**Kick-off: battery lifting platform cart**

Our delivery and workshop customers move boxed goods between vans, benches and stores. Their staff lift by hand at both ends, and backs suffer. We need a self-propelled platform cart, led by remote control or pushed by hand, that raises its load to bench or van height.

**What it must do**
- Carry 400 kg on a load face of 1150 x 884 mm, from 275 to 992 mm above the floor, in 25 s or less.
- Bridge a gap of 125 mm to a van floor or bench, with the rated load anywhere on the load face, without tipping or damage.
- Drive at 4 km/h on floors sloping up to 3 %, and hold itself fully loaded on a 1:12 ramp.
- Show the weight of the load, refuse overloads, and warn bystanders audibly.
- Offer a push handle that takes 400 N and can be set at least 150 mm higher for tall staff.

**Limits**
- Ready for use: at most 1.5 m long and 1 m wide, for goods lifts and doors. In the van it goes under a shelf 450 mm up.
- Mass 115 kg, so that two people can manage it with a flat battery.
- 24 V system, 800 W lifting drive. It charges from the customers' 29.2 V, 5 A chargers. One charge covers 40 full lifts and 2 km.
- Indoors and in vans, 0 to 40 °C, with occasional splashes.
- EN 1570-1 applies to the lift.

**Making it**
We expect 200 a year. The maker is a small metal fabrication shop. It can't machine a whole frame after welding, and new tools must be few, small and open straight, without slides.

## Design

**Getting from 275 to 992**

The deck rises 717 mm, and when it is down, everything has to lie under it. With floor clearance, cover and frame taken off 275, about 200 mm of height is left for the folded lift. Telescopic columns of that height would need at least four moving stages each, all kept level under an off-centre load. A double scissor halves the arm length but stacks twice the arms in those 200 mm. A single scissor fits. Its arms measure 1000 mm between end pins, inside the 1150 mm deck, and swing from 5 to 54 degrees.

The hard moment is the start, with the arms nearly flat. Load, tray, table and half the arms come to about 453 kg, or 4.44 kN. I let two cylinders push from the inner arms' lower end to a cross shaft that stands 46 mm above the outer arms' centreline. The deck then starts at 6 times the rod's speed, so the rods must give 4.44 x 6 = 27 kN. With the shaft on the centreline the ratio would be 19, and the same cylinders would need 33 MPa.

Two 40 mm bores have 2513 mm² together, so 27 kN takes 10.7 MPa before friction. The relief valve opens at 16 MPa, or 40 kN. Each 20 mm rod then carries 20 kN. Euler's load is 59 kN even if all 525 mm between the extended pins were bare rod. I consider electric screws, but with 345 mm between the closed pins and 180 mm of stroke, only 165 mm remains for eyes, nut, thrust bearing and gearbox. The cylinders swallow 0.45 l. A 0.5 cc pump at 2800 rpm gives 1.4 l/min, so a lift takes about 20 s.

The arms are 50 x 30 x 4 tube in S355. I estimate 700 N m in an arm; across a 38 mm boss hole, counting nothing for the welded boss, that makes 125 MPa. The arms pass each other 25 mm apart, as EN 1570-1 wants for fingers. The arms pivot on 25 mm pins and tubes of 42CrMo4 in PTFE-lined bushes. Since the welded frames can't be machined, packs of shim rings from 0 to 4 mm take up their widths.

**Reaching over the gap**

The load face itself slides 150 mm forward on four ball-bearing rollers. A hinged flap would be simpler, but the goods would still have to be dragged across it. Each roller sits on the journal of a 500 kg load cell, so the same four points weigh the load. With 400 kg on the very nose the front pair carries 400 x 895 / 680 = 526 kg, or 263 kg each.

Tipping is the real problem. The nose stands 337 mm ahead of the front axle, and the cart alone would go over at about 150 kg. Moving the axle forward would push the wheels out past the deck. So two screw-driven stabilisers stand on the side plates' noses, and the tray must leave home only when both are on the floor. The model's interlocks don't ask for that yet, and must before release. The nose is then 171 mm ahead of them. With the load midway across, that makes 400 x 171 = 68,400 kg mm, against roughly 132 x 550 = 72,600 from the cart. If everything stands on the two feet, each takes 2.6 kN, and their screws lock to 5 kN.

A self-locking 500 N actuator moves the tray. At 3 degrees of lean, 420 kg asks for 216 N, and the rest is for friction.

**Driving it and stopping it**

One steered drive wheel in the middle of the front would take the battery's place. I use two geared hub motors at the front, steered by their speed difference, and two casters at the back, all with 150 mm wheels. The pair gives 2 x 10 N m / 0.075 m = 267 N continuously. The loaded cart needs 157 N for a 3 % slope and about 104 N for rolling at 2 %. The spring brakes hold 667 N, against 433 N on a 1:12 ramp. With the deck raised, the cart only creeps at 0.1 m/s.

On its wheels alone, the parked cart would tip under 400 kg on the deck's front edge: 400 x 187 = 74,800 kg mm ahead of the front axle, against 132 x 384 = 50,700 from the cart. So 3 s after it stops, it warns and sets both stabilisers. It lifts them, and drives, only with less than 40 kg aboard, or with the load's centre within 150 mm of the deck's middle. Facing up a 1:12 ramp, the front wheels then keep about 150 kg, and need a grip of 0.3 to hold the cart. With a flat battery the feet stay down, and the cart can't roll until an outside battery, at the battery plug's socket, lifts them.

The handle folds forward over the deck, and two hooks on a foot pedal hold it upright. At full extension, 400 N on the crossbar makes 368 N m about the hinge. The hooks work 54 mm from it, so each holds 3.4 kN. The 40 x 40 x 2 posts see 45 MPa above their feet.

**What the shop can build**

To save mass, the chassis and tray are aluminium: 10 mm laser-cut side plates, sawn box tubes, and extruded side rails whose section already has the roller run in it. Steel stays in the lift, its table and the wheel forks. The rails' runs have 2 mm of play for the bow of the welded tray.

The deck cover is routed 8 mm polypropylene. It grows more than the aluminium under it, so its screws stand in 7 mm holes and each end has 2.5 mm to spare. Guards, pod and post guides are moulded with draft and straight-opening tools, and side holes are drilled afterwards. A mould for each would make seven, four of them for the guards. So left and right guards share a mould with two cavities, as do the pod's halves, which leaves four.

Battery, power pack, hub motors, casters, actuators, load cells and the PLC are bought. Eight lithium iron phosphate cells suit the 29.2 V charger.

**Wiring, assembly and service**

Battery and power pack lie in a belly pan between the arms. One hose, with a loop for the lift, feeds a rigid tee between the cylinders. The cable for the load cells and tray actuator climbs along the arms. The hub motors' cables run through a cross member.

The chassis is welded first, and then takes the loaded pan. The complete lift drops in and is pinned, and the lower tracks slide in from the front. Wheels, controls and handle follow. The tray rolls on from the front, and hardened stop pins then close the rear ends of its runs. For service a hinged prop holds the empty table up. Fuses and battery plug stand in the open nose, within reach with the deck down.

**Against the memo**

- Load face: met, 1150 x 884 mm overall; between the bevelled side edges, 840 mm of the width is flat. Heights: met to within 1 mm, since the full stroke ends at 991 mm.
- 400 kg in 25 s: met by calculation, about 20 s. Beside the welds at the front wheels I estimate 77 MPa against 80 allowed, so this needs a load test.
- Gap of 125 mm: met, 150 mm of travel.
- Rated load anywhere on the run-out tray: missed. Midway across the nose, tipping has only about 6 % in hand. With the load's centre at a front corner the cart would tip, and one load cell would carry about 550 kg against its 500. Even with the tray home, 400 kg centred on a side edge would tip the cart, as it would on the rear edge once the casters have swung forward, or on the front edge while the stabilisers are up: for about 5 s after a halt, or for as long as the stop button, the key switch or a flat battery keeps them there. With the tray raised, 400 kg on the very nose would locally yield the lower tracks' flanges and a cross member's joints. Until steps 1 and 2 below are done, loads must stand near the deck's middle, lengthwise as well as across.
- 4 km/h on 3 %: to be tested, since it takes 261 of the 267 N.
- 1:12 ramp: met by calculation with the load centred. At the deck's rear edge it would take the weight off the front wheels, which alone are braked. The cart won't drive off with such a load, but if it is loaded so while parked on the ramp, it could roll away. That needs the rear feet of step 1.
- Remote control: the receiver is bought in a set with its hand-held remote, which has hold-to-run keys and a stop key. Both are to be tested. The cart has no obstacle sensors, so it drives only while a key is held, and stops when the radio link breaks.
- Weighing and spoken warnings: provided, to be tested.
- Overload cut-out: open. The load cells and PLC are there, but an interlock that keeps the pump off above the rated load has still to be added.
- Handle: 400 N met by calculation; 200 mm of adjustment, met.
- Pushing by hand: a grip switch under the crossbar lifts the brakes. The force isn't shown, since the drag of the hub motors' gears comes on top of the 104 N for rolling; it has to be measured.
- Size: met, 1299 x 888 mm over pod and side accents. Folded, the horns stand 400 mm up.
- Mass: missed. My estimate is about 132 kg against 115; see step 3. Nor can two people roll the cart with a flat battery once its feet are down, unless they have a second battery; see step 1.
- 24 V and 800 W: met.
- One charge: 40 lifts take about 8 Ah, 2 km about 4 and the controls about 5, out of 22. To be tested.
- EN 1570-1: the arms keep their 25 mm, but the table passes the side plates at 3 mm, because the wheels leave no room to widen. Lowering therefore halts above that point, warns, waits 3 s and needs a fresh press. This is still to be assessed.
- 0 to 40 °C and splashes: to be tested.
- New tools: small and opening straight, met, with every moulding under 250 mm long. The largest pair of cavities, for the rear guards, takes about 250 x 350 mm. Few, met: there are four moulds besides the extrusion dies, for rear guards, front guards, pod and post guides.

**Next steps**

The model that follows has none of these changes yet; all three hold up its release, as do the missing interlocks for tray and overload.

1. Stabilisers: pull-out arms and a second pair at the back must set four feet outside the deck's corners, the front ones in the gap. Reach and weight have to be worked out, and the control must then set all four on parking. Each foot also needs a release by hand.
2. Arms, table, load cells, roller bearings, tray rails, tracks and cross member: to be sized anew for 400 kg at a front corner, with the deck raised and run out.
3. Mass: 17 kg, and whatever steps 1 and 2 add, must come off the cart as a whole, and where is still open. It can only be done with step 1, since 115 x 550 = 63,250 kg mm wouldn't hold the nose.

design.py (build123d, millimetres) builds the pieces and their assembly, and ends with product, the parts list, where each made piece names the folder of its shop programs. Its other words: bodies: what moves as one, the first standing still; joins: how the copies of a body hold; joints: a tree, each at 0 in the pose drawn; stops: copies that meet at the end of a range; loops: pins that close a linkage; rolls: how it runs on the floor; springs: their two ends; cables: drawn only; order: each copy with the way it comes from, and how far; show: about six seconds of the product at work; along: threaded on before the wire is fixed; carries: the load of its use; yearly: how many are made in a year; spec: the ratings, loads, sizes and flows of such a product; drives: what moves each axis; tools: tool points with their payload. Part 1 of 5:

FILE: design.py
"""Battery scissor-lift platform cart: 1150 x 884 sliding tray, 400 kg, 275 to 992 high. x forward, y left."""

from collections import namedtuple
from math import asin, cos, degrees, hypot, radians, sin, tan

from build123d import *


SIDES = (1, -1)  # left, right
WALL, RIB, DRAFT, SEAM = 3, 1.3, 1, 0.3  # of the mouldings
SLOPE = tan(radians(DRAFT))
DOWEL_PRESS = 0.03  # of dowels in reamed holes

# ---- Tray
DECK_L, CART_W, DECK_LOW = 1150, 884, 275
DECK_END, COVER_T, COVER_GROWTH = DECK_L / 2, 8, 2.5  # 25 K make each end of the cover outgrow the rails by 1.9
RAIL_W, RAIL_BEVEL, RAIL_LEDGE, RAIL_WALL = 44, 22, 20, 2.5
RAIL_Y = CART_W / 2 - RAIL_W
RAIL_FOOT, SKIRT_FOOT, SKIRT_T, CAP_T = 200, 185, 3, 4
LEDGE_Z, BEVEL_Z = DECK_LOW - COVER_T, DECK_LOW - RAIL_BEVEL
SKIRT_ROOT = RAIL_FOOT - RAIL_W * SLOPE  # the underside slopes with the guards' draft
RUN_DEPTH, RUN_LOW, RUN_HIGH, RUN_ROOF, RAIL_FLOOR = 16, 203, 242, 4, 207  # roller run inside the rail, with 2 of play for the welded tray's bow
STRIP_W, STRIP_T, STOP_PIN, STOP_PIN_Y, STOP_GAP = 14, 2, (8, 45), 7.5, 2  # the rollers' steel track, and the pins that catch the tray past the actuator's ends
TRAY_TRAVEL = 150  # run out, the deck's nose stands 171 ahead of the stabilisers
GUARD_FOOT, GUARD_SILL, GUARD_TAIL, GUARD_NOSE, GUARD_BEVEL, SILL_BEVEL = 119, 135, -675, DECK_END + CAP_T, 20, 5
REAR_WINDOW, REAR_HEEL, SKIRT_REAR = (-648, -522, -448), -505, -428
SILL_RELIEF_X, SILL_RELIEF_DEPTH, SILL_RELIEF_DRAFT = (-605, -485), 10, 5  # a rear guard's lower wall is set back inside, where the run-out tray passes the swivelled caster
SKIRT_FRONT, FRONT_WINDOW = 392, (410, 557)
GUARD_SCREW_X, GUARD_SCREW_Y, GUARD_PLUG = (-438.5, 401, 567), 30, 35
CORE, CORE_L, CORE_X, CORE_SCREW_X, CORE_PLAY = (20, 35, 2, 2), 150, -DECK_END, -540, 0.1  # a tube from each rear guard into its rail takes side knocks
GROOVE_PITCH, GROOVE_W, GROOVE_DEPTH, GROOVE_FIRST, GROOVES = 32, 4, 1, 82, 11
PANEL_X, PANEL_W, PANEL_R = (-510, 535), 140, 6
NOTCH_DEPTH, NOTCH_W, NOTCH_R = 20, 58, 5
BEARER = (40, 25, 2, 2)  # width, height, wall, corner
BEARER_X, BEARER_Z = [-535 + 181 * k for k in range(7)], LEDGE_Z - BEARER[1] / 2
JOIST, JOIST_X = (20, 25, 2, 2), [(a + b) / 2 for a, b in zip(BEARER_X, BEARER_X[1:])]  # halve the cover's span under a crate's feet
BAY_T, BAY_R, BAY_H, BAY_WELD_ROOM = 0.8, 1, 10, 6  # covers shut the four bays that slide over the table's beams, so that no finger gets in
DECK_SCREW_Y = GROOVE_FIRST + 7.5 * GROOVE_PITCH  # under a rib
TRIM = (20, 25, 2, 2)
TRIM_X, TRIM_L, TRIM_END_L = -DECK_END + TRIM[0] / 2, 440, 118
TRIM_END_Y, TRIM_SCREWS, TRIM_END_SCREWS = RAIL_Y - TRIM_END_L / 2 - 0.5, 150, 35
ACCENT_T, ACCENT_R, ACCENT_GLUE = 2, 2, 0.2
ACCENT_TOP, ACCENT_FOLD = (-317, -166, 262, 394), (-262, -125, 222, 348)
ACCENT_KEEL, ACCENT_CROOK = (-30, 157, 158), (24, 104, 198)  # from x, to x, height

# ---- Scissor; the arms' own x runs along them from the centre pin
ARM, ARM_HALF, ARM_TAIL, ARM_NOSE, ARM_MITRE = (30, 50, 4, 5), 500, 30, 28, 30
PIVOT_X, PIVOT_Z, TABLE_PIVOT_Z = -500, 89, 179
ARM_ANGLE = degrees(asin((TABLE_PIVOT_Z - PIVOT_Z) / (2 * ARM_HALF)))
CENTRE_X, CENTRE_Z = PIVOT_X + ARM_HALF * cos(radians(ARM_ANGLE)), (PIVOT_Z + TABLE_PIVOT_Z) / 2
ROLLER_X = 2 * CENTRE_X - PIVOT_X
OUTER_Y, FINGER_GAP = 162, 25  # EN 1570-1: the gap stands between the arms, and from them to tracks, table channels and pivot lugs
INNER_Y = OUTER_Y - ARM[0] - FINGER_GAP
PIN_D, PIN_PLAY, BUSH_D, BUSH_FLANGE = 25, 0.04, 28, 1.5  # 25 f7 in bushes pressed into 28 H7
BOSS_D, BOSS_L, WELD_GAP = 38, 40, 0.2
BOSS_REACH = BOSS_L / 2 + BUSH_FLANGE
SHIM_D, SHIM_T = 35, 2  # packs of DIN 988 rings, made up from 0 to 4 thick at assembly, take up the welded frames' widths
SHIM_GAP = SHIM_T + 0.2
PIVOT_TUBE_L, PIVOT_TUBE_BORE, BUSH_SEAT = 287, 26, 18
ROLLER_D, ROLLER_W, ROLLER_Y, AXLE_D, AXLE_BORE = 52, 25, 194.5, 30, 14  # NATR 25
PIN_END_Y = ROLLER_Y + ROLLER_W + 0.1
END_BOSS_L = 48  # the outer arms' end bosses reach out to the rollers and the table
END_BOSS_REACH = END_BOSS_L / 2 + BUSH_FLANGE
END_BOSS_Y = ROLLER_Y - SHIM_GAP - END_BOSS_REACH
TIE_AT, TIE_D, TIE_WALL, TIE_L = -430, 30, 2, 2 * OUTER_Y - ARM[0]
BASE_AT, CROSS_AT, CROSS_D, CROSS_BORE = -440, (-111, 46), 40, 24
BASE_LUG_T, BASE_LUG_Y, BASE_LUG_R = 8, 34, 26
CROSS_LUG_T, CROSS_LUG_R, CROSS_LUG_FLANK = 15, 36, 35  # one lug on each outer arm
CROSS_SHAFT_L, CROSS_JOURNAL = 2 * OUTER_Y + ARM[0], (39.8, 30)  # its ends have room to tilt in the lugs as it bends
WASHER_D, WASHER_T, PIN_THREAD = 34, 4, 15
KEEPER_AT, KEEPER_Y = 34, OUTER_Y + CROSS_LUG_T / 2  # an end washer on the left lug stands in the shaft's groove; the right end floats
CENTRE_PIN_L = OUTER_Y - INNER_Y + 2 * BOSS_REACH + SHIM_GAP
CENTRE_Y, CENTRE_SPACER = (INNER_Y + OUTER_Y - SHIM_T) / 2, (35, 4.5, OUTER_Y - INNER_Y - 2 * BOSS_REACH - SHIM_GAP)  # outside, wall, length
ROLLER_PIN_L = PIN_END_Y - END_BOSS_Y + END_BOSS_REACH + SHIM_GAP
SHAFT_BORE, CLIP_GROOVE, CLIP_T, CLIP_END = 15.9, (23.9, 1.3), 1.2, 3.4  # tube 1 x 3/16 inch; DIN 471 for 25
BASE_CLIP_Y = INNER_Y + BOSS_REACH + SHIM_GAP
ANGLE_SENSOR_AT, ANGLE_SENSOR_HOLES, ANGLE_SENSOR_H = -370, 18, 16
INNER_TIES, OUTER_TIES = (-260, -70), (-380, -200)  # cable ties

# ---- Cylinders; their own z runs from the base pin towards the rod
RAM_Y, BORE, BARREL_D, ROD_D, STROKE = 61.8, 40, 50, 20, 180
BASE_TAIL, BASE_FLAT_END, BASE_END, BASE_SPIGOT, EYE_W = 24, 28, 52, 5, 40
PORT_AT, PORT_FACE, PORT_D, PORT_PITCH = 33, 22.5, 13.157, 1.337  # G1/4
PISTON_AT, PISTON_L, PISTON_THREAD = BASE_END + BASE_SPIGOT + 1, 30, 15
SEAL_SEAT, SEAL_Z, SEAL_LIP = 30, (5, 12), 0.4  # open groove of a 40 x 30 U-cup
RETAINER_D, RETAINER_BORE, RETAINER_PRESS = 38, 27, 0.07
GLAND_NOSE, GLAND_L, GLAND_FLANGE, GLAND_THREAD = 5, 26, 16, 44  # M44 x 1.5: its core lets the seal's lips pass
GLAND_AT = PISTON_AT + PISTON_L + STROKE
BARREL_L = GLAND_AT + GLAND_L - BASE_END
BREATHER_AT, VENT_R = 32, 16.5  # the rod side breathes through the gland, so that the seal passes no hole
WIPER_D, WIPER_L = ROD_D + 8, 5
EYE_D, EYE_BORE, EYE_L, EYE_SEAT = 60, 44, 39, 25
BASE_PIN = (CENTRE_X + BASE_AT * cos(radians(ARM_ANGLE)), CENTRE_Z + BASE_AT * sin(radians(ARM_ANGLE)))
ROD_PIN = (CENTRE_X + CROSS_AT[0] * cos(radians(ARM_ANGLE)) + CROSS_AT[1] * sin(radians(ARM_ANGLE)),
           CENTRE_Z - CROSS_AT[0] * sin(radians(ARM_ANGLE)) + CROSS_AT[1] * cos(radians(ARM_ANGLE)))
RAM_L = hypot(ROD_PIN[0] - BASE_PIN[0], ROD_PIN[1] - BASE_PIN[1])
RAM_WAY = ((ROD_PIN[0] - BASE_PIN[0]) / RAM_L, 0, (ROD_PIN[1] - BASE_PIN[1]) / RAM_L)
ROD_L = round(RAM_L - EYE_SEAT - PISTON_AT - PISTON_L, 1)
ELBOW_RISE, ELBOW_REACH, PIPE_D, PIPE_THREAD, TEE_BRANCH, HOSE_END_L = 13, 24, 12, 8, 18, 42  # a rigid tee joins the two ports, and one hose feeds it

# ---- Lift table
CHANNEL, CHANNEL_L, CHANNEL_X, CHANNEL_Y, CHANNEL_Z = (64, 28, 5), 1070, 5, 230, TABLE_PIVOT_Z - 1
TABLE_BOSS_D, TABLE_BOSS_RECESS = 44, 36
RELIEF_L, RELIEF_R = 90, 8  # a round-ended notch in each channel's lower edge keeps it 9 from the swivelling caster
BEAM, BEAM_L, BEAM_X = (50, 25, 3, 4), 690, (-170, 510)  # 7 under the bearers, which come 5 nearer at 500 kg
BEAM_Z = CHANNEL_Z + CHANNEL[0] / 2 + BEAM[1] / 2
CELL_BOLTS, CELL_SHOULDER = (-55, -20), 55  # from the beam's end
CELL_HOLE, CELL_WASHER_T, GLIDE = 13, 4, (14, 2, 8, 6)  # each cell slides 2.5 either way, and is set so that its glide (head, its height, stem, its length) has 1 to the rail
TRAY_ROLLER = (15, 35, 11, 21.4)  # 6202: bore, outside, width, inner ring
DIGITISER_HOLES, DIGITISER_T = 30, 20
ACTUATOR_X, ACTUATOR_Y, ACTUATOR_Z, ACTUATOR_D = (BEARER_X[3], 458), -268, 216, 36  # its pins on tray and table; it pulls the tray out, and lies outside the roller axle's way
CLEVIS_W, CLEVIS_SLOT, CLEVIS_DEPTH, LUG_T, LUG_R = 24, 8, 22, 5, 10
BRACKET, BRACKET_L, BRACKET_SCREWS = (50, 40, LUG_T), 36, (23, 41)  # angle; the screws from its heel
BRACKET_Y = ACTUATOR_Y + LUG_T / 2

# ---- Chassis but for the tail
SIDE_Y, SIDE_T, SIDE_FOOT, SIDE_TOP, SIDE_NOSE = 233, 10, 45, 146, 576
ARCH_X, ARCH_Z, HAUNCH_Z, ARCH_TOP, FRONT_TOP = (-520, -280), 150, 142, 224, 203  # the arches stay 18 under the tray's bearers
SIDE_WINDOW = (-54, 95, 100, 48)  # x, z, length, height
CROSS_MEMBER, CROSS_X, FLOOR_Z = (80, 25, 3, 3), (-230, 190, 390), 58
KEEL_Z, KEEL_LAND, KEEL_RAMP = FLOOR_Z - CROSS_MEMBER[1], 15, 25  # the side plates reach down to the underside of the two front members, which take the front wheels' moment
DUCT_D, DUCT_X, DUCT_Y = 26, -18, 40
REAR_BEAM, REAR_BEAM_L, REAR_BEAM_X, REAR_BEAM_Z = (40, 60, 3, 3), 2 * SIDE_Y, -562, 110
PIVOT_LUG_T, PIVOT_LUG_R = 15, 25
PIVOT_LUG_Y = PIVOT_TUBE_L / 2 + BUSH_FLANGE + SHIM_GAP + PIVOT_LUG_T / 2
PIVOT_CLIP_Y = PIVOT_LUG_Y + PIVOT_LUG_T / 2 + SHIM_GAP
MOUNT_L, MOUNT_W, MOUNT_T, MOUNT_WINDOW = 150, 124, 15, 60
SHELF_L, SHELF_T, SHELF_WAIST, SHELF_WINDOW = 292, 12, 74, 70  # a caster's mount runs on along the side plate to a gusset at each end
GUSSET_T, GUSSET_W, GUSSET_H, GUSSET_TOE = 8, 40, 105, 8  # they lead the caster's moment down to the rear beam and the cross member
TRACK, TRACK_L, TRACK_X, TRACK_Z = (64, 30, 5), 470, 292, PIVOT_Z + 1
TRACK_SCREWS, SWITCH_AT, PAD_AT, PAD_Y = (-222, -111, 0, 111, 222), 200, 170, 215
SWITCH_D, SWITCH_Z, SWITCH_L, PAD_BASE = 18, PIVOT_Z - 2, 40, 5  # the limit switches sense a roller pin's washer: at the top, and over at least the last 120 of the descent
SWITCH_FACE = SIDE_Y - TRACK[2] + 0.5  # sunk in the track's back, where the washer can't strike it as the loaded arms spring sideways
DECK_SWITCH_D, DECK_SWITCH_AT, DECK_SWITCH_FACE = 12, (310, CHANNEL_Z - CHANNEL[0] / 2 + 6), CHANNEL_Y + 2.5  # it senses the table's channel over the last 6
PAD_Z = TRACK_Z + TRACK[0] / 2
PAD_H = CHANNEL_Z - CHANNEL[0] / 2 - PAD_Z
PAD_POST, PAD_POST_X = (25, TRACK[1]), -254  # the rear pads stand behind the table's rear beam, so that the whole load lies on the six pads
JACK_X, JACK, JACK_Z, JACK_STROKE = 554, (42, 38), (48, 195), 40  # the stabilisers' cases, on the side plates' noses
JACK_SCREWS, JACK_FOOT_D, JACK_LIFT = ((28, 55), (JACK_X, 97.5)), 36, 33  # spacing and middle; a raised foot clears the floor as the cross members do
PROP_X, PROP_Z, PROP_L, PROP_W, PROP_T, PROP_SWING = -148, 118, 430, 32, 15, 93
PROP_PIN, PROP_WASHER_T, PROP_NOSE, PROP_SOCKET_L = (16, 20), 3, (12, 20), 26  # the bolt's shoulder; the nose finds a channel under the table's beam from 21 off either way
PROP_TAIL, PROP_TAIL_STOP = 65, 58  # raised, its tail meets the stop
PROP_Y = SIDE_Y + SIDE_T + PROP_WASHER_T + PROP_T / 2
PROP_STOP = PROP_W / 2 + 6.5
PROP_STOPS = [(PROP_X + 160, PROP_Z - PROP_STOP),
              (PROP_X - PROP_TAIL_STOP * cos(radians(PROP_SWING)) + PROP_STOP * sin(radians(PROP_SWING)),
               PROP_Z - PROP_TAIL_STOP * sin(radians(PROP_SWING)) - PROP_STOP * cos(radians(PROP_SWING)))]
SHEET_T, SHEET_R = 2, 2
PAN_X, PAN_W, PAN_H, PAN_Z = (-265, 500), 208, 16, FLOOR_Z + SHEET_T
BATTERY, BATTERY_X, BATTERY_EARS, BATTERY_EAR_T = (240, 150, 125), 315, (100, 87), 6
PAN_SCREW_Y, PACK_X, PACK_HOLES = 87, -60, 30
# units on the pan: x, y, and half the distance of their two screws along x and y
FUSE_AT, PLUG_AT = (476, 50, 0, 30), (476, -50, 0, 12)  # in the open nose, where a hand reaches them with the deck down
JUNCTION_AT = (-140, 69, 20, 0)
CONTACTORS_AT, TRACTION_AT, TILT_AT = [(45, 64, 15, 0), (105, 64, 15, 0)], (92, -64, 48, 0), (136, 0, 0, 12)
PAN_UNITS = [PLUG_AT, JUNCTION_AT, FUSE_AT, *CONTACTORS_AT, TRACTION_AT, TILT_AT]
UNIT_SCREWS = [(x + s * dx, y + s * dy) for x, y, dx, dy in PAN_UNITS for s in SIDES]
BATTERY_SCREWS = [(BATTERY_X + a * BATTERY_EARS[0], s * BATTERY_EARS[1]) for a in (-1, 1) for s in SIDES]

# ---- Wheels; a hub's own z points outward from the middle of its tyre
WHEEL_D, TYRE_W, TYRE_R = 150, 50, 8
AXLE_Z = WHEEL_D / 2
CASTER_X, CASTER_Y, CASTER_TRAIL, CASTER_H = -400, 300, 36, 185
CASTER_PLATE, CASTER_HOLES = (135, 110, 5), (105, 80)  # standard caster plate
WHEEL_X, WHEEL_Y = 388, 322
FORK_T, FORK_R, FORK_IN, FORK_OUT, FORK_TOP = 4, 4, -58, 30, 165
FORK_L, FORK_KNEE, FORK_SHOULDER = 135, 50, 66
FORK_Y, FORK_HOLES = WHEEL_Y + (FORK_IN + FORK_OUT) / 2, (105, 44)
HUB_D, HUB_AXLE_D, HUB_STUB_D, HUB_SPIGOT_D, HUB_SCREWS = 124, 17, 12, 20, (30, 30)
BRAKE_D, BRAKE_FACE, HUB_PLUG = 87, -29, (-75, -40)  # the hub motor's brake housing, and the end of its plug in x and z
LEVER_L, LEVER_W, LEVER_Z, LEVER_SWING = 90, 12, (-45, -41), 20  # its release lever

# ---- Handle
POST_X, POST_Y, POST, POST_Z = -607, 250, (40, 40, 2, 3), (250, 850)
FOOT_L, FOOT_W, FOOT_Z, FOOT_PLAY, POST_PINS, POST_PIN_D = 50, 48, (231, 358), 0.4, (300, 340), 6
HINGE_X, HINGE_Z, HINGE_R, KNUCKLE_W, KNUCKLE_ROOT, DOWEL_D = -570, 263, 11, 24, 5, 10
HANDLE_BEAM, HANDLE_BEAM_Z, END_CAP_T = (50, 30, 3, 3), 183, 3
HANDLE_BEAM_L, BLOCK_Z = 2 * POST_Y + FOOT_W - 2 * END_CAP_T, HANDLE_BEAM_Z + HANDLE_BEAM[1] / 2
EAR_SLOT_Z = 240
SLEEVE, SLEEVE_Z, SLEEVE_SCREW_Z, ELBOW_Z, HORN_L, HORN_ANGLE = (50, 50, 3, 4), 820, 885, 929, 112, 45
CROSSBAR, CROSSBAR_AT, CROSSBAR_L = (40, 25, 2, 6), 75, 2 * POST_Y - SLEEVE[0]
GUIDE_L, GUIDE_FLANGE, GUIDE_SCREW_Z, SLIDE_PLAY, EXTENSION = 60, 3, 805, 0.5, 200
INNER_TUBE, INNER_TUBE_Z = (30, 30, 2.5, 2.5), (POST_Z[1] - GUIDE_L - EXTENSION, 912)
SLIDER_L, SPIGOT_L, BUTTON_Z, SLIDER_PIN_Z, BUTTON_D, BUTTON_TRAVEL = 105, 40, 505, 610, 8, 5
BUTTON_BODY, BUTTON_NOSE, BUTTON_STEM, BUTTON_SPRING_L = (12, 10), 4.5, 7, 22  # one button, so that the other hand can lift the grip
BUTTON_CONE, HOOK_PLAY = 2.2, 0.3  # pushed flush, only the cone is left in the post's wall
GRIP_SWITCH = (400, 14, 4)  # the strip under the crossbar
GRIP_LEAD, GRIP_LEAD_AT, GRIP_LEAD_Y = 5, (8, -10), 190  # the width of its lead's way, its place in the left post, and where it enters the crossbar
HOOK_PIVOT, STUD_AT, PEDAL_AT, PEDAL_SWING = (-610, 214), (-620, 243), (-678, 225), 20
HOOK_T, HOOK_Y, HOOK_SPRING_X, HOOK_SEAT_Z = 8, 221, -652, 209
HOOK_TOE, HOOK_RAMP, HOOK_RAMP_ANGLE = (14, 23), 24, 50
HANDLE_SWITCH_X, HANDLE_SWITCH_L, HANDLE_SWITCH_FACE = -622, 22, STUD_AT[1] - DOWEL_D / 2 - 0.5  # it senses the left foot's stud from inside the foot
PEDAL_D, PEDAL_Y, PEDAL_SHAFT_D, PEDAL_BORE = 35, 98, 20, 16
PEDAL_L = HOOK_Y - HOOK_T / 2 - PEDAL_Y

# ---- Carrier and pod
BOX_X, BOX_Y, BOX_Z = (-682, -585), SIDE_Y + SIDE_T + SHEET_T + SHEET_R, 99
LID_Z, LID_FRONT, LID_R, LID_LIP = 163, -633, 8, 22
LID_NOSE, LID_NOSE_Y, LID_NOSE_LIP, LID_WAY = BOX_X[1] + 0.3 - SHEET_R, SIDE_Y - 0.5, 14, 32  # it runs on under the handle beam, and laps the box's front wall
GASKET_X, GASKET_W, GASKET_T = -608, 42, 4  # squeezed to 3 between lid and beam
TAIL_X, TAIL_SCREWS, LID_SCREW_X = BOX_X[0] + SHEET_T + SHEET_R, (-660, -605), -650
PLC_AT, PLC_HOLES, BOARD_AT, BOARD, BOARD_HOLES = (-633, 140), 50, (-633, -135), (76, 140), (66, 130)
GLANDS, BOARD_T, BOARD_CORNER, STANDOFF_H = [(-615, 45, 16), (-615, -40, 12), (-615, 5, 12)], 1.6, 4, 8
BOARD_PLUGS = {"trunk": (27, 8), "PLC": (-30, 25), "pod": (-19, 60), "charge": (-3, 60), "table": (16, 60), "key": (8, -52), "stop": (22, -52), "second stop": (22, -60)}
POD_X, POD_W, POD_CORNER, POD_TOP, POD_SEAM, POD_BEVEL = (-720, -590), 184, 26, 260, 242, 6
POD_Z, POD_STEP = LID_Z + SHEET_T, LID_FRONT
POD_FEET, POD_DUCT = [(x, s * 42) for x in (-663, -645) for s in SIDES], (-653.5, 0)
POD_POSTS = [(x, s * 50) for x in (-703, -605) for s in SIDES]
DISPLAY_AT, DISPLAY = (-655, 5), (84, 44)
KEYS, KEY_D = [(x, y) for x in (-672, -630) for y in (-45, -69)], 13
KEY_BOARD_AT, KEY_BOARD, KEY_BOARD_HOLES, KEY_BOARD_Z = (-651, -53), (76, 54), (66, 44), 246.2
KEY_PLUGS = {"speaker": (-13, 21), "pod": (-1, 21), "display": (11, 21), "receiver": (23, 21)}
STOP_Y, KEY_SWITCH_Y, PANEL_HOLE, SOCKET_AT, SPEAKER_X = 150, 194, 22.3, (-654, 186), -697

# ---- Holes. A tapped hole is drawn at its thread's size; "drilled" is the depth of a blind one's core
Drilled = namedtuple("Drilled", "at along d depth kind sink drilled", defaults=("plain", 0, 0))
PITCH, FINE_PITCH, REAM_STOCK = {3: 0.5, 4: 0.7, 5: 0.8, 6: 1, 8: 1.25, 10: 1.5, 12: 1.75}, 1, 0.3
RIVET_NUT = {5: (7, 10), 6: (9, 12)}  # hole, and length as set
CLINCH = {4: (5.4, 7.9, 2), 5: (6.4, 8.7, 2), 8: (10.5, 12.7, 5.5)}  # hole, body, height
X, Y, Z, BACK, RIGHT, DOWN = (1, 0, 0), (0, 1, 0), (0, 0, 1), (-1, 0, 0), (0, -1, 0), (0, 0, -1)
UP = (Align.CENTER, Align.CENTER, Align.MIN)
CUT = Mode.SUBTRACT


def bore(at, along, d, depth, point=False, mode=CUT):
    with Locations(Plane(at, z_dir=along)):
        Cylinder(d / 2, depth, align=UP, mode=mode)
        if point:
            with Locations((0, 0, depth)):
                Cone(d / 2, 0, 0.3 * d, align=UP, mode=mode)


def stub(at, along, d, length):
    bore(at, along, d, length, mode=Mode.ADD)


def drill(holes):
    for h in holes:
        bore(h.at, h.along, h.d, h.depth)
        if h.drilled:
            bore(h.at, h.along, h.d - {"tap": PITCH.get(h.d), "fine": FINE_PITCH, "ream": REAM_STOCK}.get(h.kind, 0), h.drilled, point=True)
        if h.sink:
            with Locations(Plane(h.at, z_dir=h.along)):
                Cone(h.sink / 2, 0, h.sink / 2, align=UP, mode=CUT)


def nut_seat(at, along, d, wall):
    return Drilled(at, along, RIVET_NUT[d][0], wall, sink=RIVET_NUT[d][0] + 1)


def block(xs, ys, zs, mode=Mode.ADD):
    with Locations((min(xs), min(ys), min(zs))):
        Box(abs(xs[1] - xs[0]), abs(ys[1] - ys[0]), abs(zs[1] - zs[0]), align=Align.MIN, mode=mode)


def around(size, centre=0):
    return centre - size / 2, centre + size / 2


def grid(spacing, centre=(0, 0)):
    return [(x, y) for x in around(spacing[0], centre[0]) for y in around(spacing[1], centre[1])]


def outline(points, plane=Plane.XY):
    """A polygon; a corner with a third number is rounded to that radius."""
    with BuildSketch(plane) as sketch:
        with BuildLine():
            Polyline([p[:2] for p in points], close=True)
        make_face()
        for p in points:
            if len(p) > 2:
                fillet(sketch.vertices().sort_by_distance((*p[:2], 0))[0], p[2])
    return sketch.sketch


def turned(profile):
    """A piece of the lathe, from its (diameter, z) corners."""
    with BuildPart() as piece:
        revolve(outline([(d / 2, z) for d, z in profile], Plane.XZ), Axis.Z)
    return piece.part


def ring_profile(outside, inside, z0, z1, edge=0.5):
    return [(inside + 2 * edge, z0), (outside - 2 * edge, z0), (outside, z0 + edge), (outside, z1 - edge),
            (outside - 2 * edge, z1), (inside + 2 * edge, z1), (inside, z1 - edge), (inside, z0 + edge)]


def box_tube(section, length, holes=()):
    """Rectangular tube along x, centred."""
    w, h, wall, r = section
    with BuildPart() as tube:
        with BuildSketch(Plane.YZ):
            RectangleRounded(w, h, r)
            if r > wall:
                RectangleRounded(w - 2 * wall, h - 2 * wall, r - wall, mode=CUT)
            else:
                Rectangle(w - 2 * wall, h - 2 * wall, mode=CUT)
        extrude(amount=length / 2, both=True)
        drill(holes)
    return tube.part


def round_tube(d, wall, length):
    with BuildPart() as tube:
        Cylinder(d / 2, length)
        Hole(d / 2 - wall)
    return tube.part


def channel(section, length, holes):
    """Channel along x, its back on z = 0."""
    w, h, wall = section
    with BuildPart() as piece:
        Box(length, w, h, align=UP)
        block(around(length), around(w - 2 * wall), (wall, h), CUT)
        drill(holes)
    return piece.part


def drafted(sketch, way, depth, angle=DRAFT):
    """A prism whose sides draw in from the sketch."""
    with BuildPart() as prism:
        extrude(sketch, depth, dir=way)
        draft([f for f in prism.faces() if abs(f.normal_at().dot(Vector(way))) < 0.5], Plane(sketch.faces()[0].center(), z_dir=way), angle)
    return prism.part


def peg(at, along, d, length, mode):
    """A drafted round, d across where it starts and wider from there."""
    with Locations(Plane(at, z_dir=along)):
        Cone(d / 2, d / 2 + length * SLOPE, length, align=UP, mode=mode)


def moulding(skin, hollow, holes=()):
    with BuildPart() as piece:
        add(skin)
        add(hollow, mode=CUT)
        drill(holes)
    return piece.part


def handed(part, side):
    with BuildPart() as piece:
        add(part)
        if side < 0:
            mirror(about=Plane.XZ, mode=Mode.REPLACE)
    return piece.part


# ======== Tray. Rails, guards and accents are drawn for the left side, y from the rail's inner face
CHAMBER_Y = (RUN_DEPTH + RAIL_WALL, RAIL_W - RAIL_WALL)
RAIL_SHOULDER = [(RAIL_W, BEVEL_Z), (RAIL_W - RAIL_BEVEL, DECK_LOW), (RAIL_LEDGE, DECK_LOW), (RAIL_LEDGE, LEDGE_Z), (0, LEDGE_Z)]
RAIL_SECTION = [(RAIL_W, SKIRT_FOOT), *RAIL_SHOULDER, (0, RUN_HIGH), (RUN_DEPTH, RUN_HIGH), (RUN_DEPTH, RUN_LOW), (0, RUN_LOW),
                (0, RAIL_FOOT), (RAIL_W - SKIRT_T, SKIRT_ROOT + SKIRT_T * SLOPE), (RAIL_W - SKIRT_T, SKIRT_FOOT)]
RAIL_VOIDS = [
    [(CHAMBER_Y[0], RAIL_FLOOR), (CHAMBER_Y[1], RAIL_FLOOR), (CHAMBER_Y[1], BEVEL_Z - 1),
     (RAIL_LEDGE + RAIL_WALL, DECK_LOW - 4), (RAIL_LEDGE + RAIL_WALL, LEDGE_Z - RAIL_WALL), (CHAMBER_Y[0], LEDGE_Z - RAIL_WALL)],
    [(RAIL_WALL, RUN_HIGH + RUN_ROOF), (RUN_DEPTH, RUN_HIGH + RUN_ROOF), (RUN_DEPTH, LEDGE_Z - RAIL_WALL), (RAIL_WALL, LEDGE_Z - RAIL_WALL)]]


CORE_Y, CORE_Z = CHAMBER_Y[0] + CORE[0] / 2, (RAIL_FLOOR + BEVEL_Z - 1) / 2
CORE_HOLES = [Drilled((CORE_SCREW_X - CORE_X, s * CORE[0] / 2, 0), (0, -s, 0), 3.3, CORE[2]) for s in SIDES]
RUN_ENDS = (BEAM_X[0] - TRAY_TRAVEL - TRAY_ROLLER[1] / 2, BEAM_X[1] + TRAY_ROLLER[1] / 2)
STOP_PIN_X = [end + s * (STOP_GAP + STOP_PIN[0] / 2) for end, s in zip(RUN_ENDS, (-1, 1))]


def guard_screw(x, side, below):
    """Where a guard's screw stands, square to the rail's underside, and its way up."""
    up = Vector(0, side * SLOPE, 1).normalized()
    return tuple(Vector(x, side * GUARD_SCREW_Y, RAIL_FOOT - GUARD_SCREW_Y * SLOPE) - up * below), tuple(up)


def rail_holes(side):
    return [*[Drilled(*guard_screw(x, side, 0), 5, RAIL_FLOOR - RAIL_FOOT + 1, "tap") for x in GUARD_SCREW_X],
            *[Drilled((x, side * STOP_PIN_Y, RAIL_FOOT - 1), Z, STOP_PIN[0] - DOWEL_PRESS, RUN_HIGH + RUN_ROOF - RAIL_FOOT + 2, "ream") for x in STOP_PIN_X],
            Drilled((CORE_SCREW_X, side * RUN_DEPTH, CORE_Z), (0, side, 0), 4.5, RAIL_WALL)]


def guard_holes(guard, side):
    """For the screws, and for their driver through the lower wall."""
    reach = RAIL_FOOT - GUARD_FOOT
    return [h for x in guard.screws for h in (Drilled(*guard_screw(x, side, reach), 9, reach - WALL - 6), Drilled(*guard_screw(x, side, WALL + 1), 5.5, WALL + 2))]


def make_wear_strip():
    with BuildPart() as strip:
        block((RUN_ENDS[0] + SEAM, RUN_ENDS[1] - SEAM), around(STRIP_W), (0, STRIP_T))
    return strip.part


def make_rail(side):
    with BuildPart() as rail:
        start = Plane.YZ.offset(-DECK_END)
        extrude(outline(RAIL_SECTION, start), DECK_L, dir=X)
        for void in RAIL_VOIDS:
            extrude(outline(void, start), DECK_L, dir=X, mode=CUT)
        for window in ((-DECK_END, SKIRT_REAR), (SKIRT_FRONT, DECK_END)):
            block(window, (0, RAIL_W), (SKIRT_FOOT, SKIRT_ROOT), CUT)
        drill(rail_holes(1))
    return handed(rail.part, side)


# A guard's loop, the ends of its sill, its ribs along x and z, and its screws
Guard = namedtuple("Guard", "loop sill ribs_x ribs_z screws")
REAR_GUARD = Guard(
    [(GUARD_TAIL, GUARD_FOOT, 6), (REAR_HEEL, GUARD_FOOT, 10), (SKIRT_REAR - SEAM, SKIRT_FOOT), (SKIRT_REAR - SEAM, RAIL_FOOT), (REAR_WINDOW[2], RAIL_FOOT),
     (REAR_WINDOW[1], GUARD_SILL, 4), (REAR_WINDOW[0], GUARD_SILL, 4), (REAR_WINDOW[0], RAIL_FOOT, 4), (-DECK_END, RAIL_FOOT), (-DECK_END, DECK_LOW),
     (GUARD_TAIL + 12, DECK_LOW), (GUARD_TAIL, DECK_LOW - 12)],
    REAR_WINDOW[:2], (-640, -619, -598, -564, -530), (150, 188, 237), GUARD_SCREW_X[:1])
FRONT_GUARD = Guard(
    [(SKIRT_FRONT + SEAM, RAIL_FOOT), (SKIRT_FRONT + SEAM, GUARD_FOOT, 6), (GUARD_NOSE, GUARD_FOOT, 6), (GUARD_NOSE, DECK_LOW), (DECK_END, DECK_LOW), (DECK_END, RAIL_FOOT),
     (FRONT_WINDOW[1], RAIL_FOOT), (FRONT_WINDOW[1], GUARD_SILL, 4), (FRONT_WINDOW[0], GUARD_SILL, 4), (FRONT_WINDOW[0], RAIL_FOOT)],
    FRONT_WINDOW, (425, 464, 503, 542), (), GUARD_SCREW_X[1:])


def guard_body(guard, inset):
    """A guard's outside; with a wall's inset, the pockets that core it out from the inner face."""
    more = inset * 2 ** 0.5
    with BuildSketch(Plane.XZ) as loop:
        add(outline(guard.loop))
        if inset:
            offset(amount=-inset, kind=Kind.INTERSECTION)
            with Locations([(x, DECK_LOW / 2) for x in guard.ribs_x]):
                Rectangle(RIB, DECK_LOW, mode=CUT)
            for z in guard.ribs_z:
                with Locations((-DECK_END, z)):
                    Rectangle(DECK_END, RIB, align=(Align.MAX, Align.CENTER), mode=CUT)
    with BuildPart() as body:
        add([drafted(face, Y, RAIL_W - inset) for face in loop.sketch.faces()])
        top = [(RAIL_W, BEVEL_Z - more), (RAIL_W, DECK_LOW), (RAIL_W - RAIL_BEVEL - more, DECK_LOW)]
        extrude(outline(top, Plane.YZ), DECK_L, both=True, mode=CUT)
        corner = [(GUARD_TAIL, RAIL_W - GUARD_BEVEL - more), (GUARD_TAIL + GUARD_BEVEL + more, RAIL_W), (GUARD_TAIL, RAIL_W)]
        extrude(outline(corner), DECK_LOW, dir=Z, mode=CUT)
        sill = [(RAIL_W - SILL_BEVEL - more, GUARD_SILL), (RAIL_W, GUARD_SILL), (RAIL_W, GUARD_SILL - SILL_BEVEL - more)]
        extrude(outline(sill, Plane.YZ.offset(guard.sill[0] + 5 - inset)), guard.sill[1] - guard.sill[0] - 10 + 2 * inset, dir=X, mode=CUT)
    return body.part


def guard_block(xs, zs, height):
    """A drafted block that rises from a guard's inner face."""
    return drafted(outline([(xs[0], zs[0]), (xs[1], zs[0]), (xs[1], zs[1]), (xs[0], zs[1])], Plane.XZ), Y, height)


def front_guard_body(inset):
    """Its plug stands in the rail's run."""
    with BuildPart() as body:
        add(guard_body(FRONT_GUARD, inset))
        add(guard_block((DECK_END - GUARD_PLUG + inset, DECK_END + WALL - inset), (RUN_LOW + SEAM + inset, RUN_HIGH - SEAM - inset), RUN_DEPTH - SEAM - inset))
    return body.part


def sill_relief():
    """The room for the caster's wheel, under the sill's upper wall and on into the slanted leg."""
    (rear, front), low, high = SILL_RELIEF_X, GUARD_FOOT - 2 * WALL, GUARD_SILL - WALL - 1
    corners = [(rear, low), (front, low), (front, GUARD_SILL + 3 * WALL), (REAR_HEEL, high), (rear, high)]
    return drafted(outline(corners, Plane.XZ), Y, SILL_RELIEF_DEPTH, SILL_RELIEF_DRAFT)


def rear_guard_body(inset):
    """Its plug stands in the rail's closed chamber, and is a sheath for the core, which lies on in a slot of the ribs."""
    depth = CHAMBER_Y[0] + CORE[0] + CORE_PLAY
    room = 2 * (CORE_PLAY + depth * SLOPE)
    xs = around(CORE_L + room, CORE_X)
    with BuildPart() as body:
        add(guard_body(REAR_GUARD, inset))
        if inset:
            add(guard_block(xs, around(CORE[1] + room, CORE_Z), depth))
            add(guard_block((-DECK_END - 0.4, xs[1] + 2 * WALL), (RAIL_FLOOR - 1, BEVEL_Z), CHAMBER_Y[0] + SEAM))
            add(sill_relief())
        else:
            add(guard_block((-DECK_END - WALL, xs[1] + WALL), (RAIL_FLOOR, BEVEL_Z - 1), CHAMBER_Y[1] - SEAM))
    return body.part


def make_rear_guard(side):
    return handed(moulding(rear_guard_body(0), rear_guard_body(WALL), guard_holes(REAR_GUARD, 1)), side)


def make_front_guard(side):
    return handed(moulding(front_guard_body(0), front_guard_body(WALL), guard_holes(FRONT_GUARD, 1)), side)


def make_guard_core():
    return box_tube(CORE, CORE_L, CORE_HOLES)


ACCENT_Y = RAIL_W + ACCENT_GLUE
ACCENT_Z = BEVEL_Z + (ACCENT_GLUE - ACCENT_R) * tan(radians(22.5))  # where its fold begins
ACCENT_FLANGE = 29
ACCENT_FACE = [(ACCENT_FOLD[0], ACCENT_Z), (ACCENT_KEEL[0], ACCENT_KEEL[2], 3), (ACCENT_KEEL[1], ACCENT_KEEL[2], 3), (ACCENT_FOLD[3], ACCENT_Z),
               (ACCENT_FOLD[2], ACCENT_Z), (ACCENT_CROOK[1], ACCENT_CROOK[2], 3), (ACCENT_CROOK[0], ACCENT_CROOK[2], 3), (ACCENT_FOLD[1], ACCENT_Z)]


def make_accent(side):
    fold = Axis((0, ACCENT_Y - ACCENT_R, ACCENT_Z), X)
    slope = Plane((0, ACCENT_Y - ACCENT_R + ACCENT_R * cos(radians(45)), ACCENT_Z + ACCENT_R * sin(radians(45))), X, (0, -1, -1))
    with BuildPart() as accent:
        extrude(outline(ACCENT_FACE, Plane.XZ.offset(-ACCENT_Y)), ACCENT_T, dir=Y)
        for a, b in ((0, 1), (2, 3)):
            edge = [(ACCENT_FOLD[a], ACCENT_Y), (ACCENT_FOLD[b], ACCENT_Y), (ACCENT_FOLD[b], ACCENT_Y + ACCENT_T), (ACCENT_FOLD[a], ACCENT_Y + ACCENT_T)]
            revolve(outline(edge, Plane.XY.offset(ACCENT_Z)), fold, 45)
            wing = [(ACCENT_FOLD[a], 0), (ACCENT_FOLD[b], 0), (ACCENT_TOP[b], ACCENT_FLANGE, 1), (ACCENT_TOP[a], ACCENT_FLANGE, 1)]
            extrude(outline(wing, slope), ACCENT_T, dir=(0, 1, 1))
    return handed(accent.part, side)


COVER_X, COVER_Y, COVER_SLACK_HOLE = DECK_END - COVER_GROWTH, RAIL_Y + RAIL_LEDGE - 1.5, 7  # room to grow and shrink by 25 K
COVER_OUTLINE = [(COVER_X, -COVER_Y), (COVER_X, COVER_Y), (-COVER_X, COVER_Y),
                 *[p for y in (POST_Y, -POST_Y) for p in ((-COVER_X, y + NOTCH_W / 2), (-DECK_END + NOTCH_DEPTH, y + NOTCH_W / 2, NOTCH_R),
                                                          (-DECK_END + NOTCH_DEPTH, y - NOTCH_W / 2, NOTCH_R), (-COVER_X, y - NOTCH_W / 2))],
                 (-COVER_X, -COVER_Y)]
DECK_SCREWS = [(x, s * DECK_SCREW_Y) for x in BEARER_X for s in SIDES]
COVER_HOLES = [Drilled((x, y, 0), Z, 2.3, 6.6, drilled=6.6) for x, y in DECK_SCREWS]


def make_deck_cover():
    with BuildPart() as cover:
        extrude(outline(COVER_OUTLINE), COVER_T, dir=Z)
        with BuildSketch(Plane.XY.offset(COVER_T)):
            with Locations([(0, s * (GROOVE_FIRST + k * GROOVE_PITCH)) for s in SIDES for k in range(GROOVES)]):
                Rectangle(DECK_L, GROOVE_W)
            with Locations((sum(PANEL_X) / 2, 0)):
                RectangleRounded(PANEL_X[1] - PANEL_X[0], PANEL_W, PANEL_R)
        extrude(amount=-GROOVE_DEPTH, mode=CUT)
        drill(COVER_HOLES)
    return cover.part


BEARER_L = 2 * RAIL_Y
BEARER_HOLES = [*[Drilled((x, 0, -BEARER[1] / 2), Z, 10.5, BEARER[2]) for x in (-DECK_SCREW_Y, DECK_SCREW_Y)],  # driver holes
                *[Drilled((s * DECK_SCREW_Y, 0, BEARER[1] / 2), DOWN, COVER_SLACK_HOLE, BEARER[2]) for s in SIDES]]
TRIM_SCREW_Y = [s * y for s in SIDES for y in (TRIM_SCREWS, *around(2 * TRIM_END_SCREWS, TRIM_END_Y))]
DRIVE_BEARER_HOLES = BEARER_HOLES + [nut_seat((BRACKET_Y - y, 0, -BEARER[1] / 2), Z, 5, BEARER[2]) for y in BRACKET_SCREWS]
REAR_BEARER_HOLES = BEARER_HOLES + [Drilled((y, BEARER[0] / 2, 0), RIGHT, 3.3, BEARER[2]) for y in TRIM_SCREW_Y]


def trim_holes(spread):
    return [h for s in SIDES for h in (Drilled((s * spread, TRIM[0] / 2, 0), RIGHT, 10.5, TRIM[2]), Drilled((s * spread, -TRIM[0] / 2, 0), Y, 4.5, TRIM[2]))]


MIDDLE_TRIM_HOLES, END_TRIM_HOLES = trim_holes(TRIM_SCREWS), trim_holes(TRIM_END_SCREWS)


def make_bearer():
    return box_tube(BEARER, BEARER_L, BEARER_HOLES)


def make_rear_bearer():
    return box_tube(BEARER, BEARER_L, REAR_BEARER_HOLES)


def make_drive_bearer():
    return box_tube(BEARER, BEARER_L, DRIVE_BEARER_HOLES)


BRACKET_Z = LEDGE_Z - BEARER[1]
BRACKET_HOLES = [*[Drilled((0, y, 0), Z, 5.5, LUG_T) for y in BRACKET_SCREWS], Drilled((0, 0, BRACKET_Z - ACTUATOR_Z), Y, DOWEL_D + 0.2, LUG_T)]


def make_tray_bracket():
    """It hangs under the drive bearer, and is screwed on once the tray has passed the table's beams."""
    with BuildPart() as bracket:
        block(around(BRACKET_L), (0, BRACKET[0]), (0, LUG_T))
        block(around(BRACKET_L), (0, LUG_T), (0, BRACKET[1]))
        drill(BRACKET_HOLES)
    return bracket.part


def make_joist():
    return box_tube(JOIST, BEARER_L)


BAYS = [(BEARER_X[k] + BEARER[0] / 2, JOIST_X[k] - JOIST[0] / 2) for k in (1, 5)] + [(JOIST_X[k] + JOIST[0] / 2, BEARER_X[k + 1] - BEARER[0] / 2) for k in (1, 5)]
BAY_W, BAY_L = BAYS[0][1] - BAYS[0][0], BEARER_L - 2 * BAY_WELD_ROOM


def make_bay_cover():
    """It lies flush with the undersides of a bearer and a joist."""
    with BuildPart() as cover:
        extrude(u_section(BAY_W, BAY_H, BAY_T, BAY_R, Plane.YZ), BAY_L / 2, both=True)
    return cover.part


def make_middle_trim():
    return box_tube(TRIM, TRIM_L, MIDDLE_TRIM_HOLES)


def make_end_trim():
    return box_tube(TRIM, TRIM_END_L, END_TRIM_HOLES)


# ======== Lift table
BEAM_HOLES = [*[Drilled((s * (BEAM_L / 2 + y), 0, -BEAM[1] / 2), Z, CELL_HOLE, BEAM[2]) for s in SIDES for y in CELL_BOLTS],
              *[nut_seat((s * DIGITISER_HOLES, BEAM[0] / 2, 0), RIGHT, 5, BEAM[2]) for s in SIDES]]
TABLE_BOSS_L = CHANNEL_Y - ROLLER_Y
TABLE_BOSS = [(PIN_D + 1, 0), (TABLE_BOSS_D - 2, 0), (TABLE_BOSS_D, 1), (TABLE_BOSS_D, TABLE_BOSS_L - 1), (TABLE_BOSS_D - 2, TABLE_BOSS_L),
              (TABLE_BOSS_RECESS, TABLE_BOSS_L), (TABLE_BOSS_RECESS, ROLLER_W), (PIN_D + 1, ROLLER_W), (PIN_D, ROLLER_W - 0.5), (PIN_D, 0.5)]


def channel_holes(side):
    return [Drilled((side * (PIVOT_X - CHANNEL_X), TABLE_PIVOT_Z - CHANNEL_Z, 0), Z, TABLE_BOSS_D + WELD_GAP, CHANNEL[2])]


def relief_centre(side):
    return side * (CASTER_X - CHANNEL_X), -CHANNEL[0] / 2


def make_table_channel(side):
    with BuildPart() as piece:
        add(channel(CHANNEL, CHANNEL_L, channel_holes(side)))
        with BuildSketch(), Locations(relief_centre(side)):
            SlotOverall(RELIEF_L, 2 * RELIEF_R)
        extrude(amount=CHANNEL[1], mode=CUT)
    return piece.part


def make_prop_socket():
    return channel(CHANNEL, PROP_SOCKET_L, [])


def make_table_beam():
    return box_tube(BEAM, BEAM_L, BEAM_HOLES)


def make_table_boss():
    return turned(TABLE_BOSS)


ACTUATOR_LUG_HOLES = [Drilled((0, 0, LUG_T), DOWN, DOWEL_D + 0.2, LUG_T)]


def make_actuator_lug():
    face, low = BEAM_X[1] - BEAM[0] / 2 - ACTUATOR_X[1], BEAM_Z - BEAM[1] / 2 + BEAM[3] - ACTUATOR_Z
    with BuildPart() as lug:
        with BuildSketch():
            Circle(LUG_R)
            add(outline([(0, -LUG_R), (LUG_R, -LUG_R, 5), (face, low), (face, LUG_R), (0, LUG_R)]))
        extrude(amount=LUG_T)
        drill(ACTUATOR_LUG_HOLES)
    return lug.part


# ======== Scissor
def arm_hole(x, d):
    return Drilled((x, ARM[0] / 2, 0), RIGHT, d + WELD_GAP, ARM[0])


INNER_ARM_HOLES = [*[arm_hole(x, BOSS_D) for x in (-ARM_HALF, BASE_AT, 0)], arm_hole(ARM_HALF, AXLE_D),
                   *[Drilled((ANGLE_SENSOR_AT + s * ANGLE_SENSOR_HOLES, 0, ARM[1] / 2), DOWN, 4, ARM[2], "tap") for s in SIDES]]
OUTER_ARM_HOLES = [*[arm_hole(x, BOSS_D) for x in (-ARM_HALF, 0, ARM_HALF)], Drilled((TIE_AT, ARM[0] / 2, 0), RIGHT, 5, ARM[0])]  # the last vents the tie

def arm(holes, lean):
    """The roller end is mitred, so that its corner clears the beams."""
    with BuildPart() as piece:
        add(box_tube(ARM, 2 * ARM_HALF + 4 * ARM_TAIL, holes))
        split(bisect_by=Plane((-ARM_HALF - ARM_TAIL, 0, 0), z_dir=X))
        split(bisect_by=Plane((ARM_HALF + ARM_NOSE, 0, 0), z_dir=(-1, 0, lean * tan(radians(ARM_MITRE)))))
    return piece.part


def make_inner_arm():
    return arm(INNER_ARM_HOLES, -1)


def make_outer_arm():
    return arm(OUTER_ARM_HOLES, 1)


def make_arm_boss():
    return turned(ring_profile(BOSS_D, BUSH_D, *around(BOSS_L)))


def make_end_boss():
    return turned(ring_profile(BOSS_D, BUSH_D, *around(END_BOSS_L)))


def both_ends(half):
    return half + [(d, -z) for d, z in reversed(half)]


PIVOT_TUBE_END = [(BOSS_D, PIVOT_TUBE_L / 2 - 0.5), (BOSS_D - 1, PIVOT_TUBE_L / 2), (BUSH_D + 1, PIVOT_TUBE_L / 2), (BUSH_D, PIVOT_TUBE_L / 2 - 0.5),
                  (BUSH_D, PIVOT_TUBE_L / 2 - BUSH_SEAT), (PIVOT_TUBE_BORE, PIVOT_TUBE_L / 2 - BUSH_SEAT - 0.6)]


def make_pivot_tube():
    return turned(both_ends(PIVOT_TUBE_END))


def make_arm_tie():
    return round_tube(TIE_D, TIE_WALL, TIE_L)


def end_threads(length):
    return [Drilled((0, 0, s * length / 2), (0, 0, -s), 6, PIN_THREAD, "tap", drilled=PIN_THREAD + 4) for s in SIDES]


def pin(d, length):
    with BuildPart() as piece:
        Cylinder((d - PIN_PLAY) / 2, length)
        chamfer(piece.edges().filter_by(GeomType.CIRCLE), 1)
        drill(end_threads(length))
    return piece.part


def make_centre_pin():
    return pin(PIN_D, CENTRE_PIN_L)


def make_roller_pin():
    return pin(PIN_D, ROLLER_PIN_L)


def clip_end(d, inside, clip_y):
    """The end of a tube from its circlip's groove on."""
    groove, far, end = CLIP_GROOVE[0], clip_y + CLIP_GROOVE[1], clip_y + CLIP_END
    return [(d, clip_y), (groove, clip_y), (groove, far), (d, far), (d, end - 0.5), (d - 1, end), (inside, end)]


def make_pivot_shaft():
    return turned(both_ends(clip_end(PIN_D - PIN_PLAY, SHAFT_BORE, PIVOT_CLIP_Y)))


def make_base_shaft():
    return turned(both_ends(clip_end(PIN_D - PIN_PLAY, SHAFT_BORE, BASE_CLIP_Y)))


AXLE_SEAT = PIN_D - PIN_PLAY / 2


def make_roller_axle():
    return turned(both_ends([(AXLE_D, ROLLER_Y), (AXLE_SEAT, ROLLER_Y), *clip_end(AXLE_SEAT, AXLE_BORE, PIN_END_Y)]))


CROSS_FIT, CROSS_END = CROSS_D - PIN_PLAY, CROSS_SHAFT_L / 2
CROSS_STEP, KEEPER_GROOVE = CROSS_END - CROSS_JOURNAL[1], (2 * KEEPER_AT - WASHER_D - 0.4, KEEPER_Y - 0.1, KEEPER_Y + WASHER_T + 0.1)  # diameter, from, to


def make_cross_shaft():
    """A hardened tube. The rod eyes find their own place along it."""
    journal, (groove, near, far) = CROSS_JOURNAL[0], KEEPER_GROOVE
    with BuildPart() as shaft:
        add(turned(both_ends([(CROSS_FIT, CROSS_STEP), (journal, CROSS_STEP), (journal, CROSS_END - 1), (journal - 2, CROSS_END), (CROSS_BORE, CROSS_END)])))
        add(ring(CROSS_D, groove, near, far), mode=CUT)
    return shaft.part


WASHER_HOLE = [Drilled((0, 0, WASHER_T), DOWN, 6.6, WASHER_T, sink=13.5)]


def make_end_washer():
    with BuildPart() as washer:
        Cylinder(WASHER_D / 2, WASHER_T, align=UP)
        drill(WASHER_HOLE)
    return washer.part


BASE_LUG_SPAN = BASE_AT + ARM_HALF
BASE_LUG_HOLES = [Drilled((BASE_LUG_SPAN, 0, BASE_LUG_T), DOWN, PIN_D, BASE_LUG_T, "ream")]
CROSS_LUG_HOLES = [Drilled((0, CROSS_AT[1], 0), Z, CROSS_D, CROSS_LUG_T, "ream"), Drilled((KEEPER_AT, CROSS_AT[1], 0), Z, 6, CROSS_LUG_T, "tap")]


def make_base_lug():
    with BuildPart() as lug:
        with BuildSketch():
            with Locations((BASE_LUG_SPAN / 2, 0)):
                SlotCenterToCenter(BASE_LUG_SPAN, 2 * BASE_LUG_R)
            Circle((BOSS_D + 2 * WELD_GAP) / 2, mode=CUT)
        extrude(amount=BASE_LUG_T)
        drill(BASE_LUG_HOLES)
    return lug.part


def make_cross_lug():
    """It stands on the middle of the arm's top, welded along both sides."""
    flank, foot = radians(CROSS_LUG_FLANK), ARM[1] / 2
    shoulder = (CROSS_LUG_R * cos(flank), CROSS_AT[1] + CROSS_LUG_R * sin(flank))
    toe = shoulder[0] + (shoulder[1] - foot - 4) * tan(flank)
    half = [(toe, foot), (toe, foot + 4), shoulder]
    with BuildPart() as lug:
        with BuildSketch():
            with BuildLine():
                Polyline(*[(-x, y) for x, y in reversed(half)], *half)
                RadiusArc((-shoulder[0], shoulder[1]), shoulder, CROSS_LUG_R)
            make_face()
        extrude(amount=CROSS_LUG_T, dir=Z)
        drill(CROSS_LUG_HOLES)
    return lug.part


def make_centre_spacer():
    return round_tube(*CENTRE_SPACER)


# ======== Cylinders
BASE_PROFILE = [(0, -BASE_TAIL), (BARREL_D - 8, -BASE_TAIL), (BARREL_D, -BASE_TAIL + 4), (BARREL_D, BASE_END - 2), (BARREL_D - 4, BASE_END),
                (BORE - 0.1, BASE_END), (BORE - 0.1, BASE_END + BASE_SPIGOT - 1), (BORE - 2.1, BASE_END + BASE_SPIGOT), (0, BASE_END + BASE_SPIGOT)]
OIL_WAY, PORT_THREAD, PORT_CORE, PORT_DRILLED, PORT_SPOT = 6, 12, 11.8, 16, 20
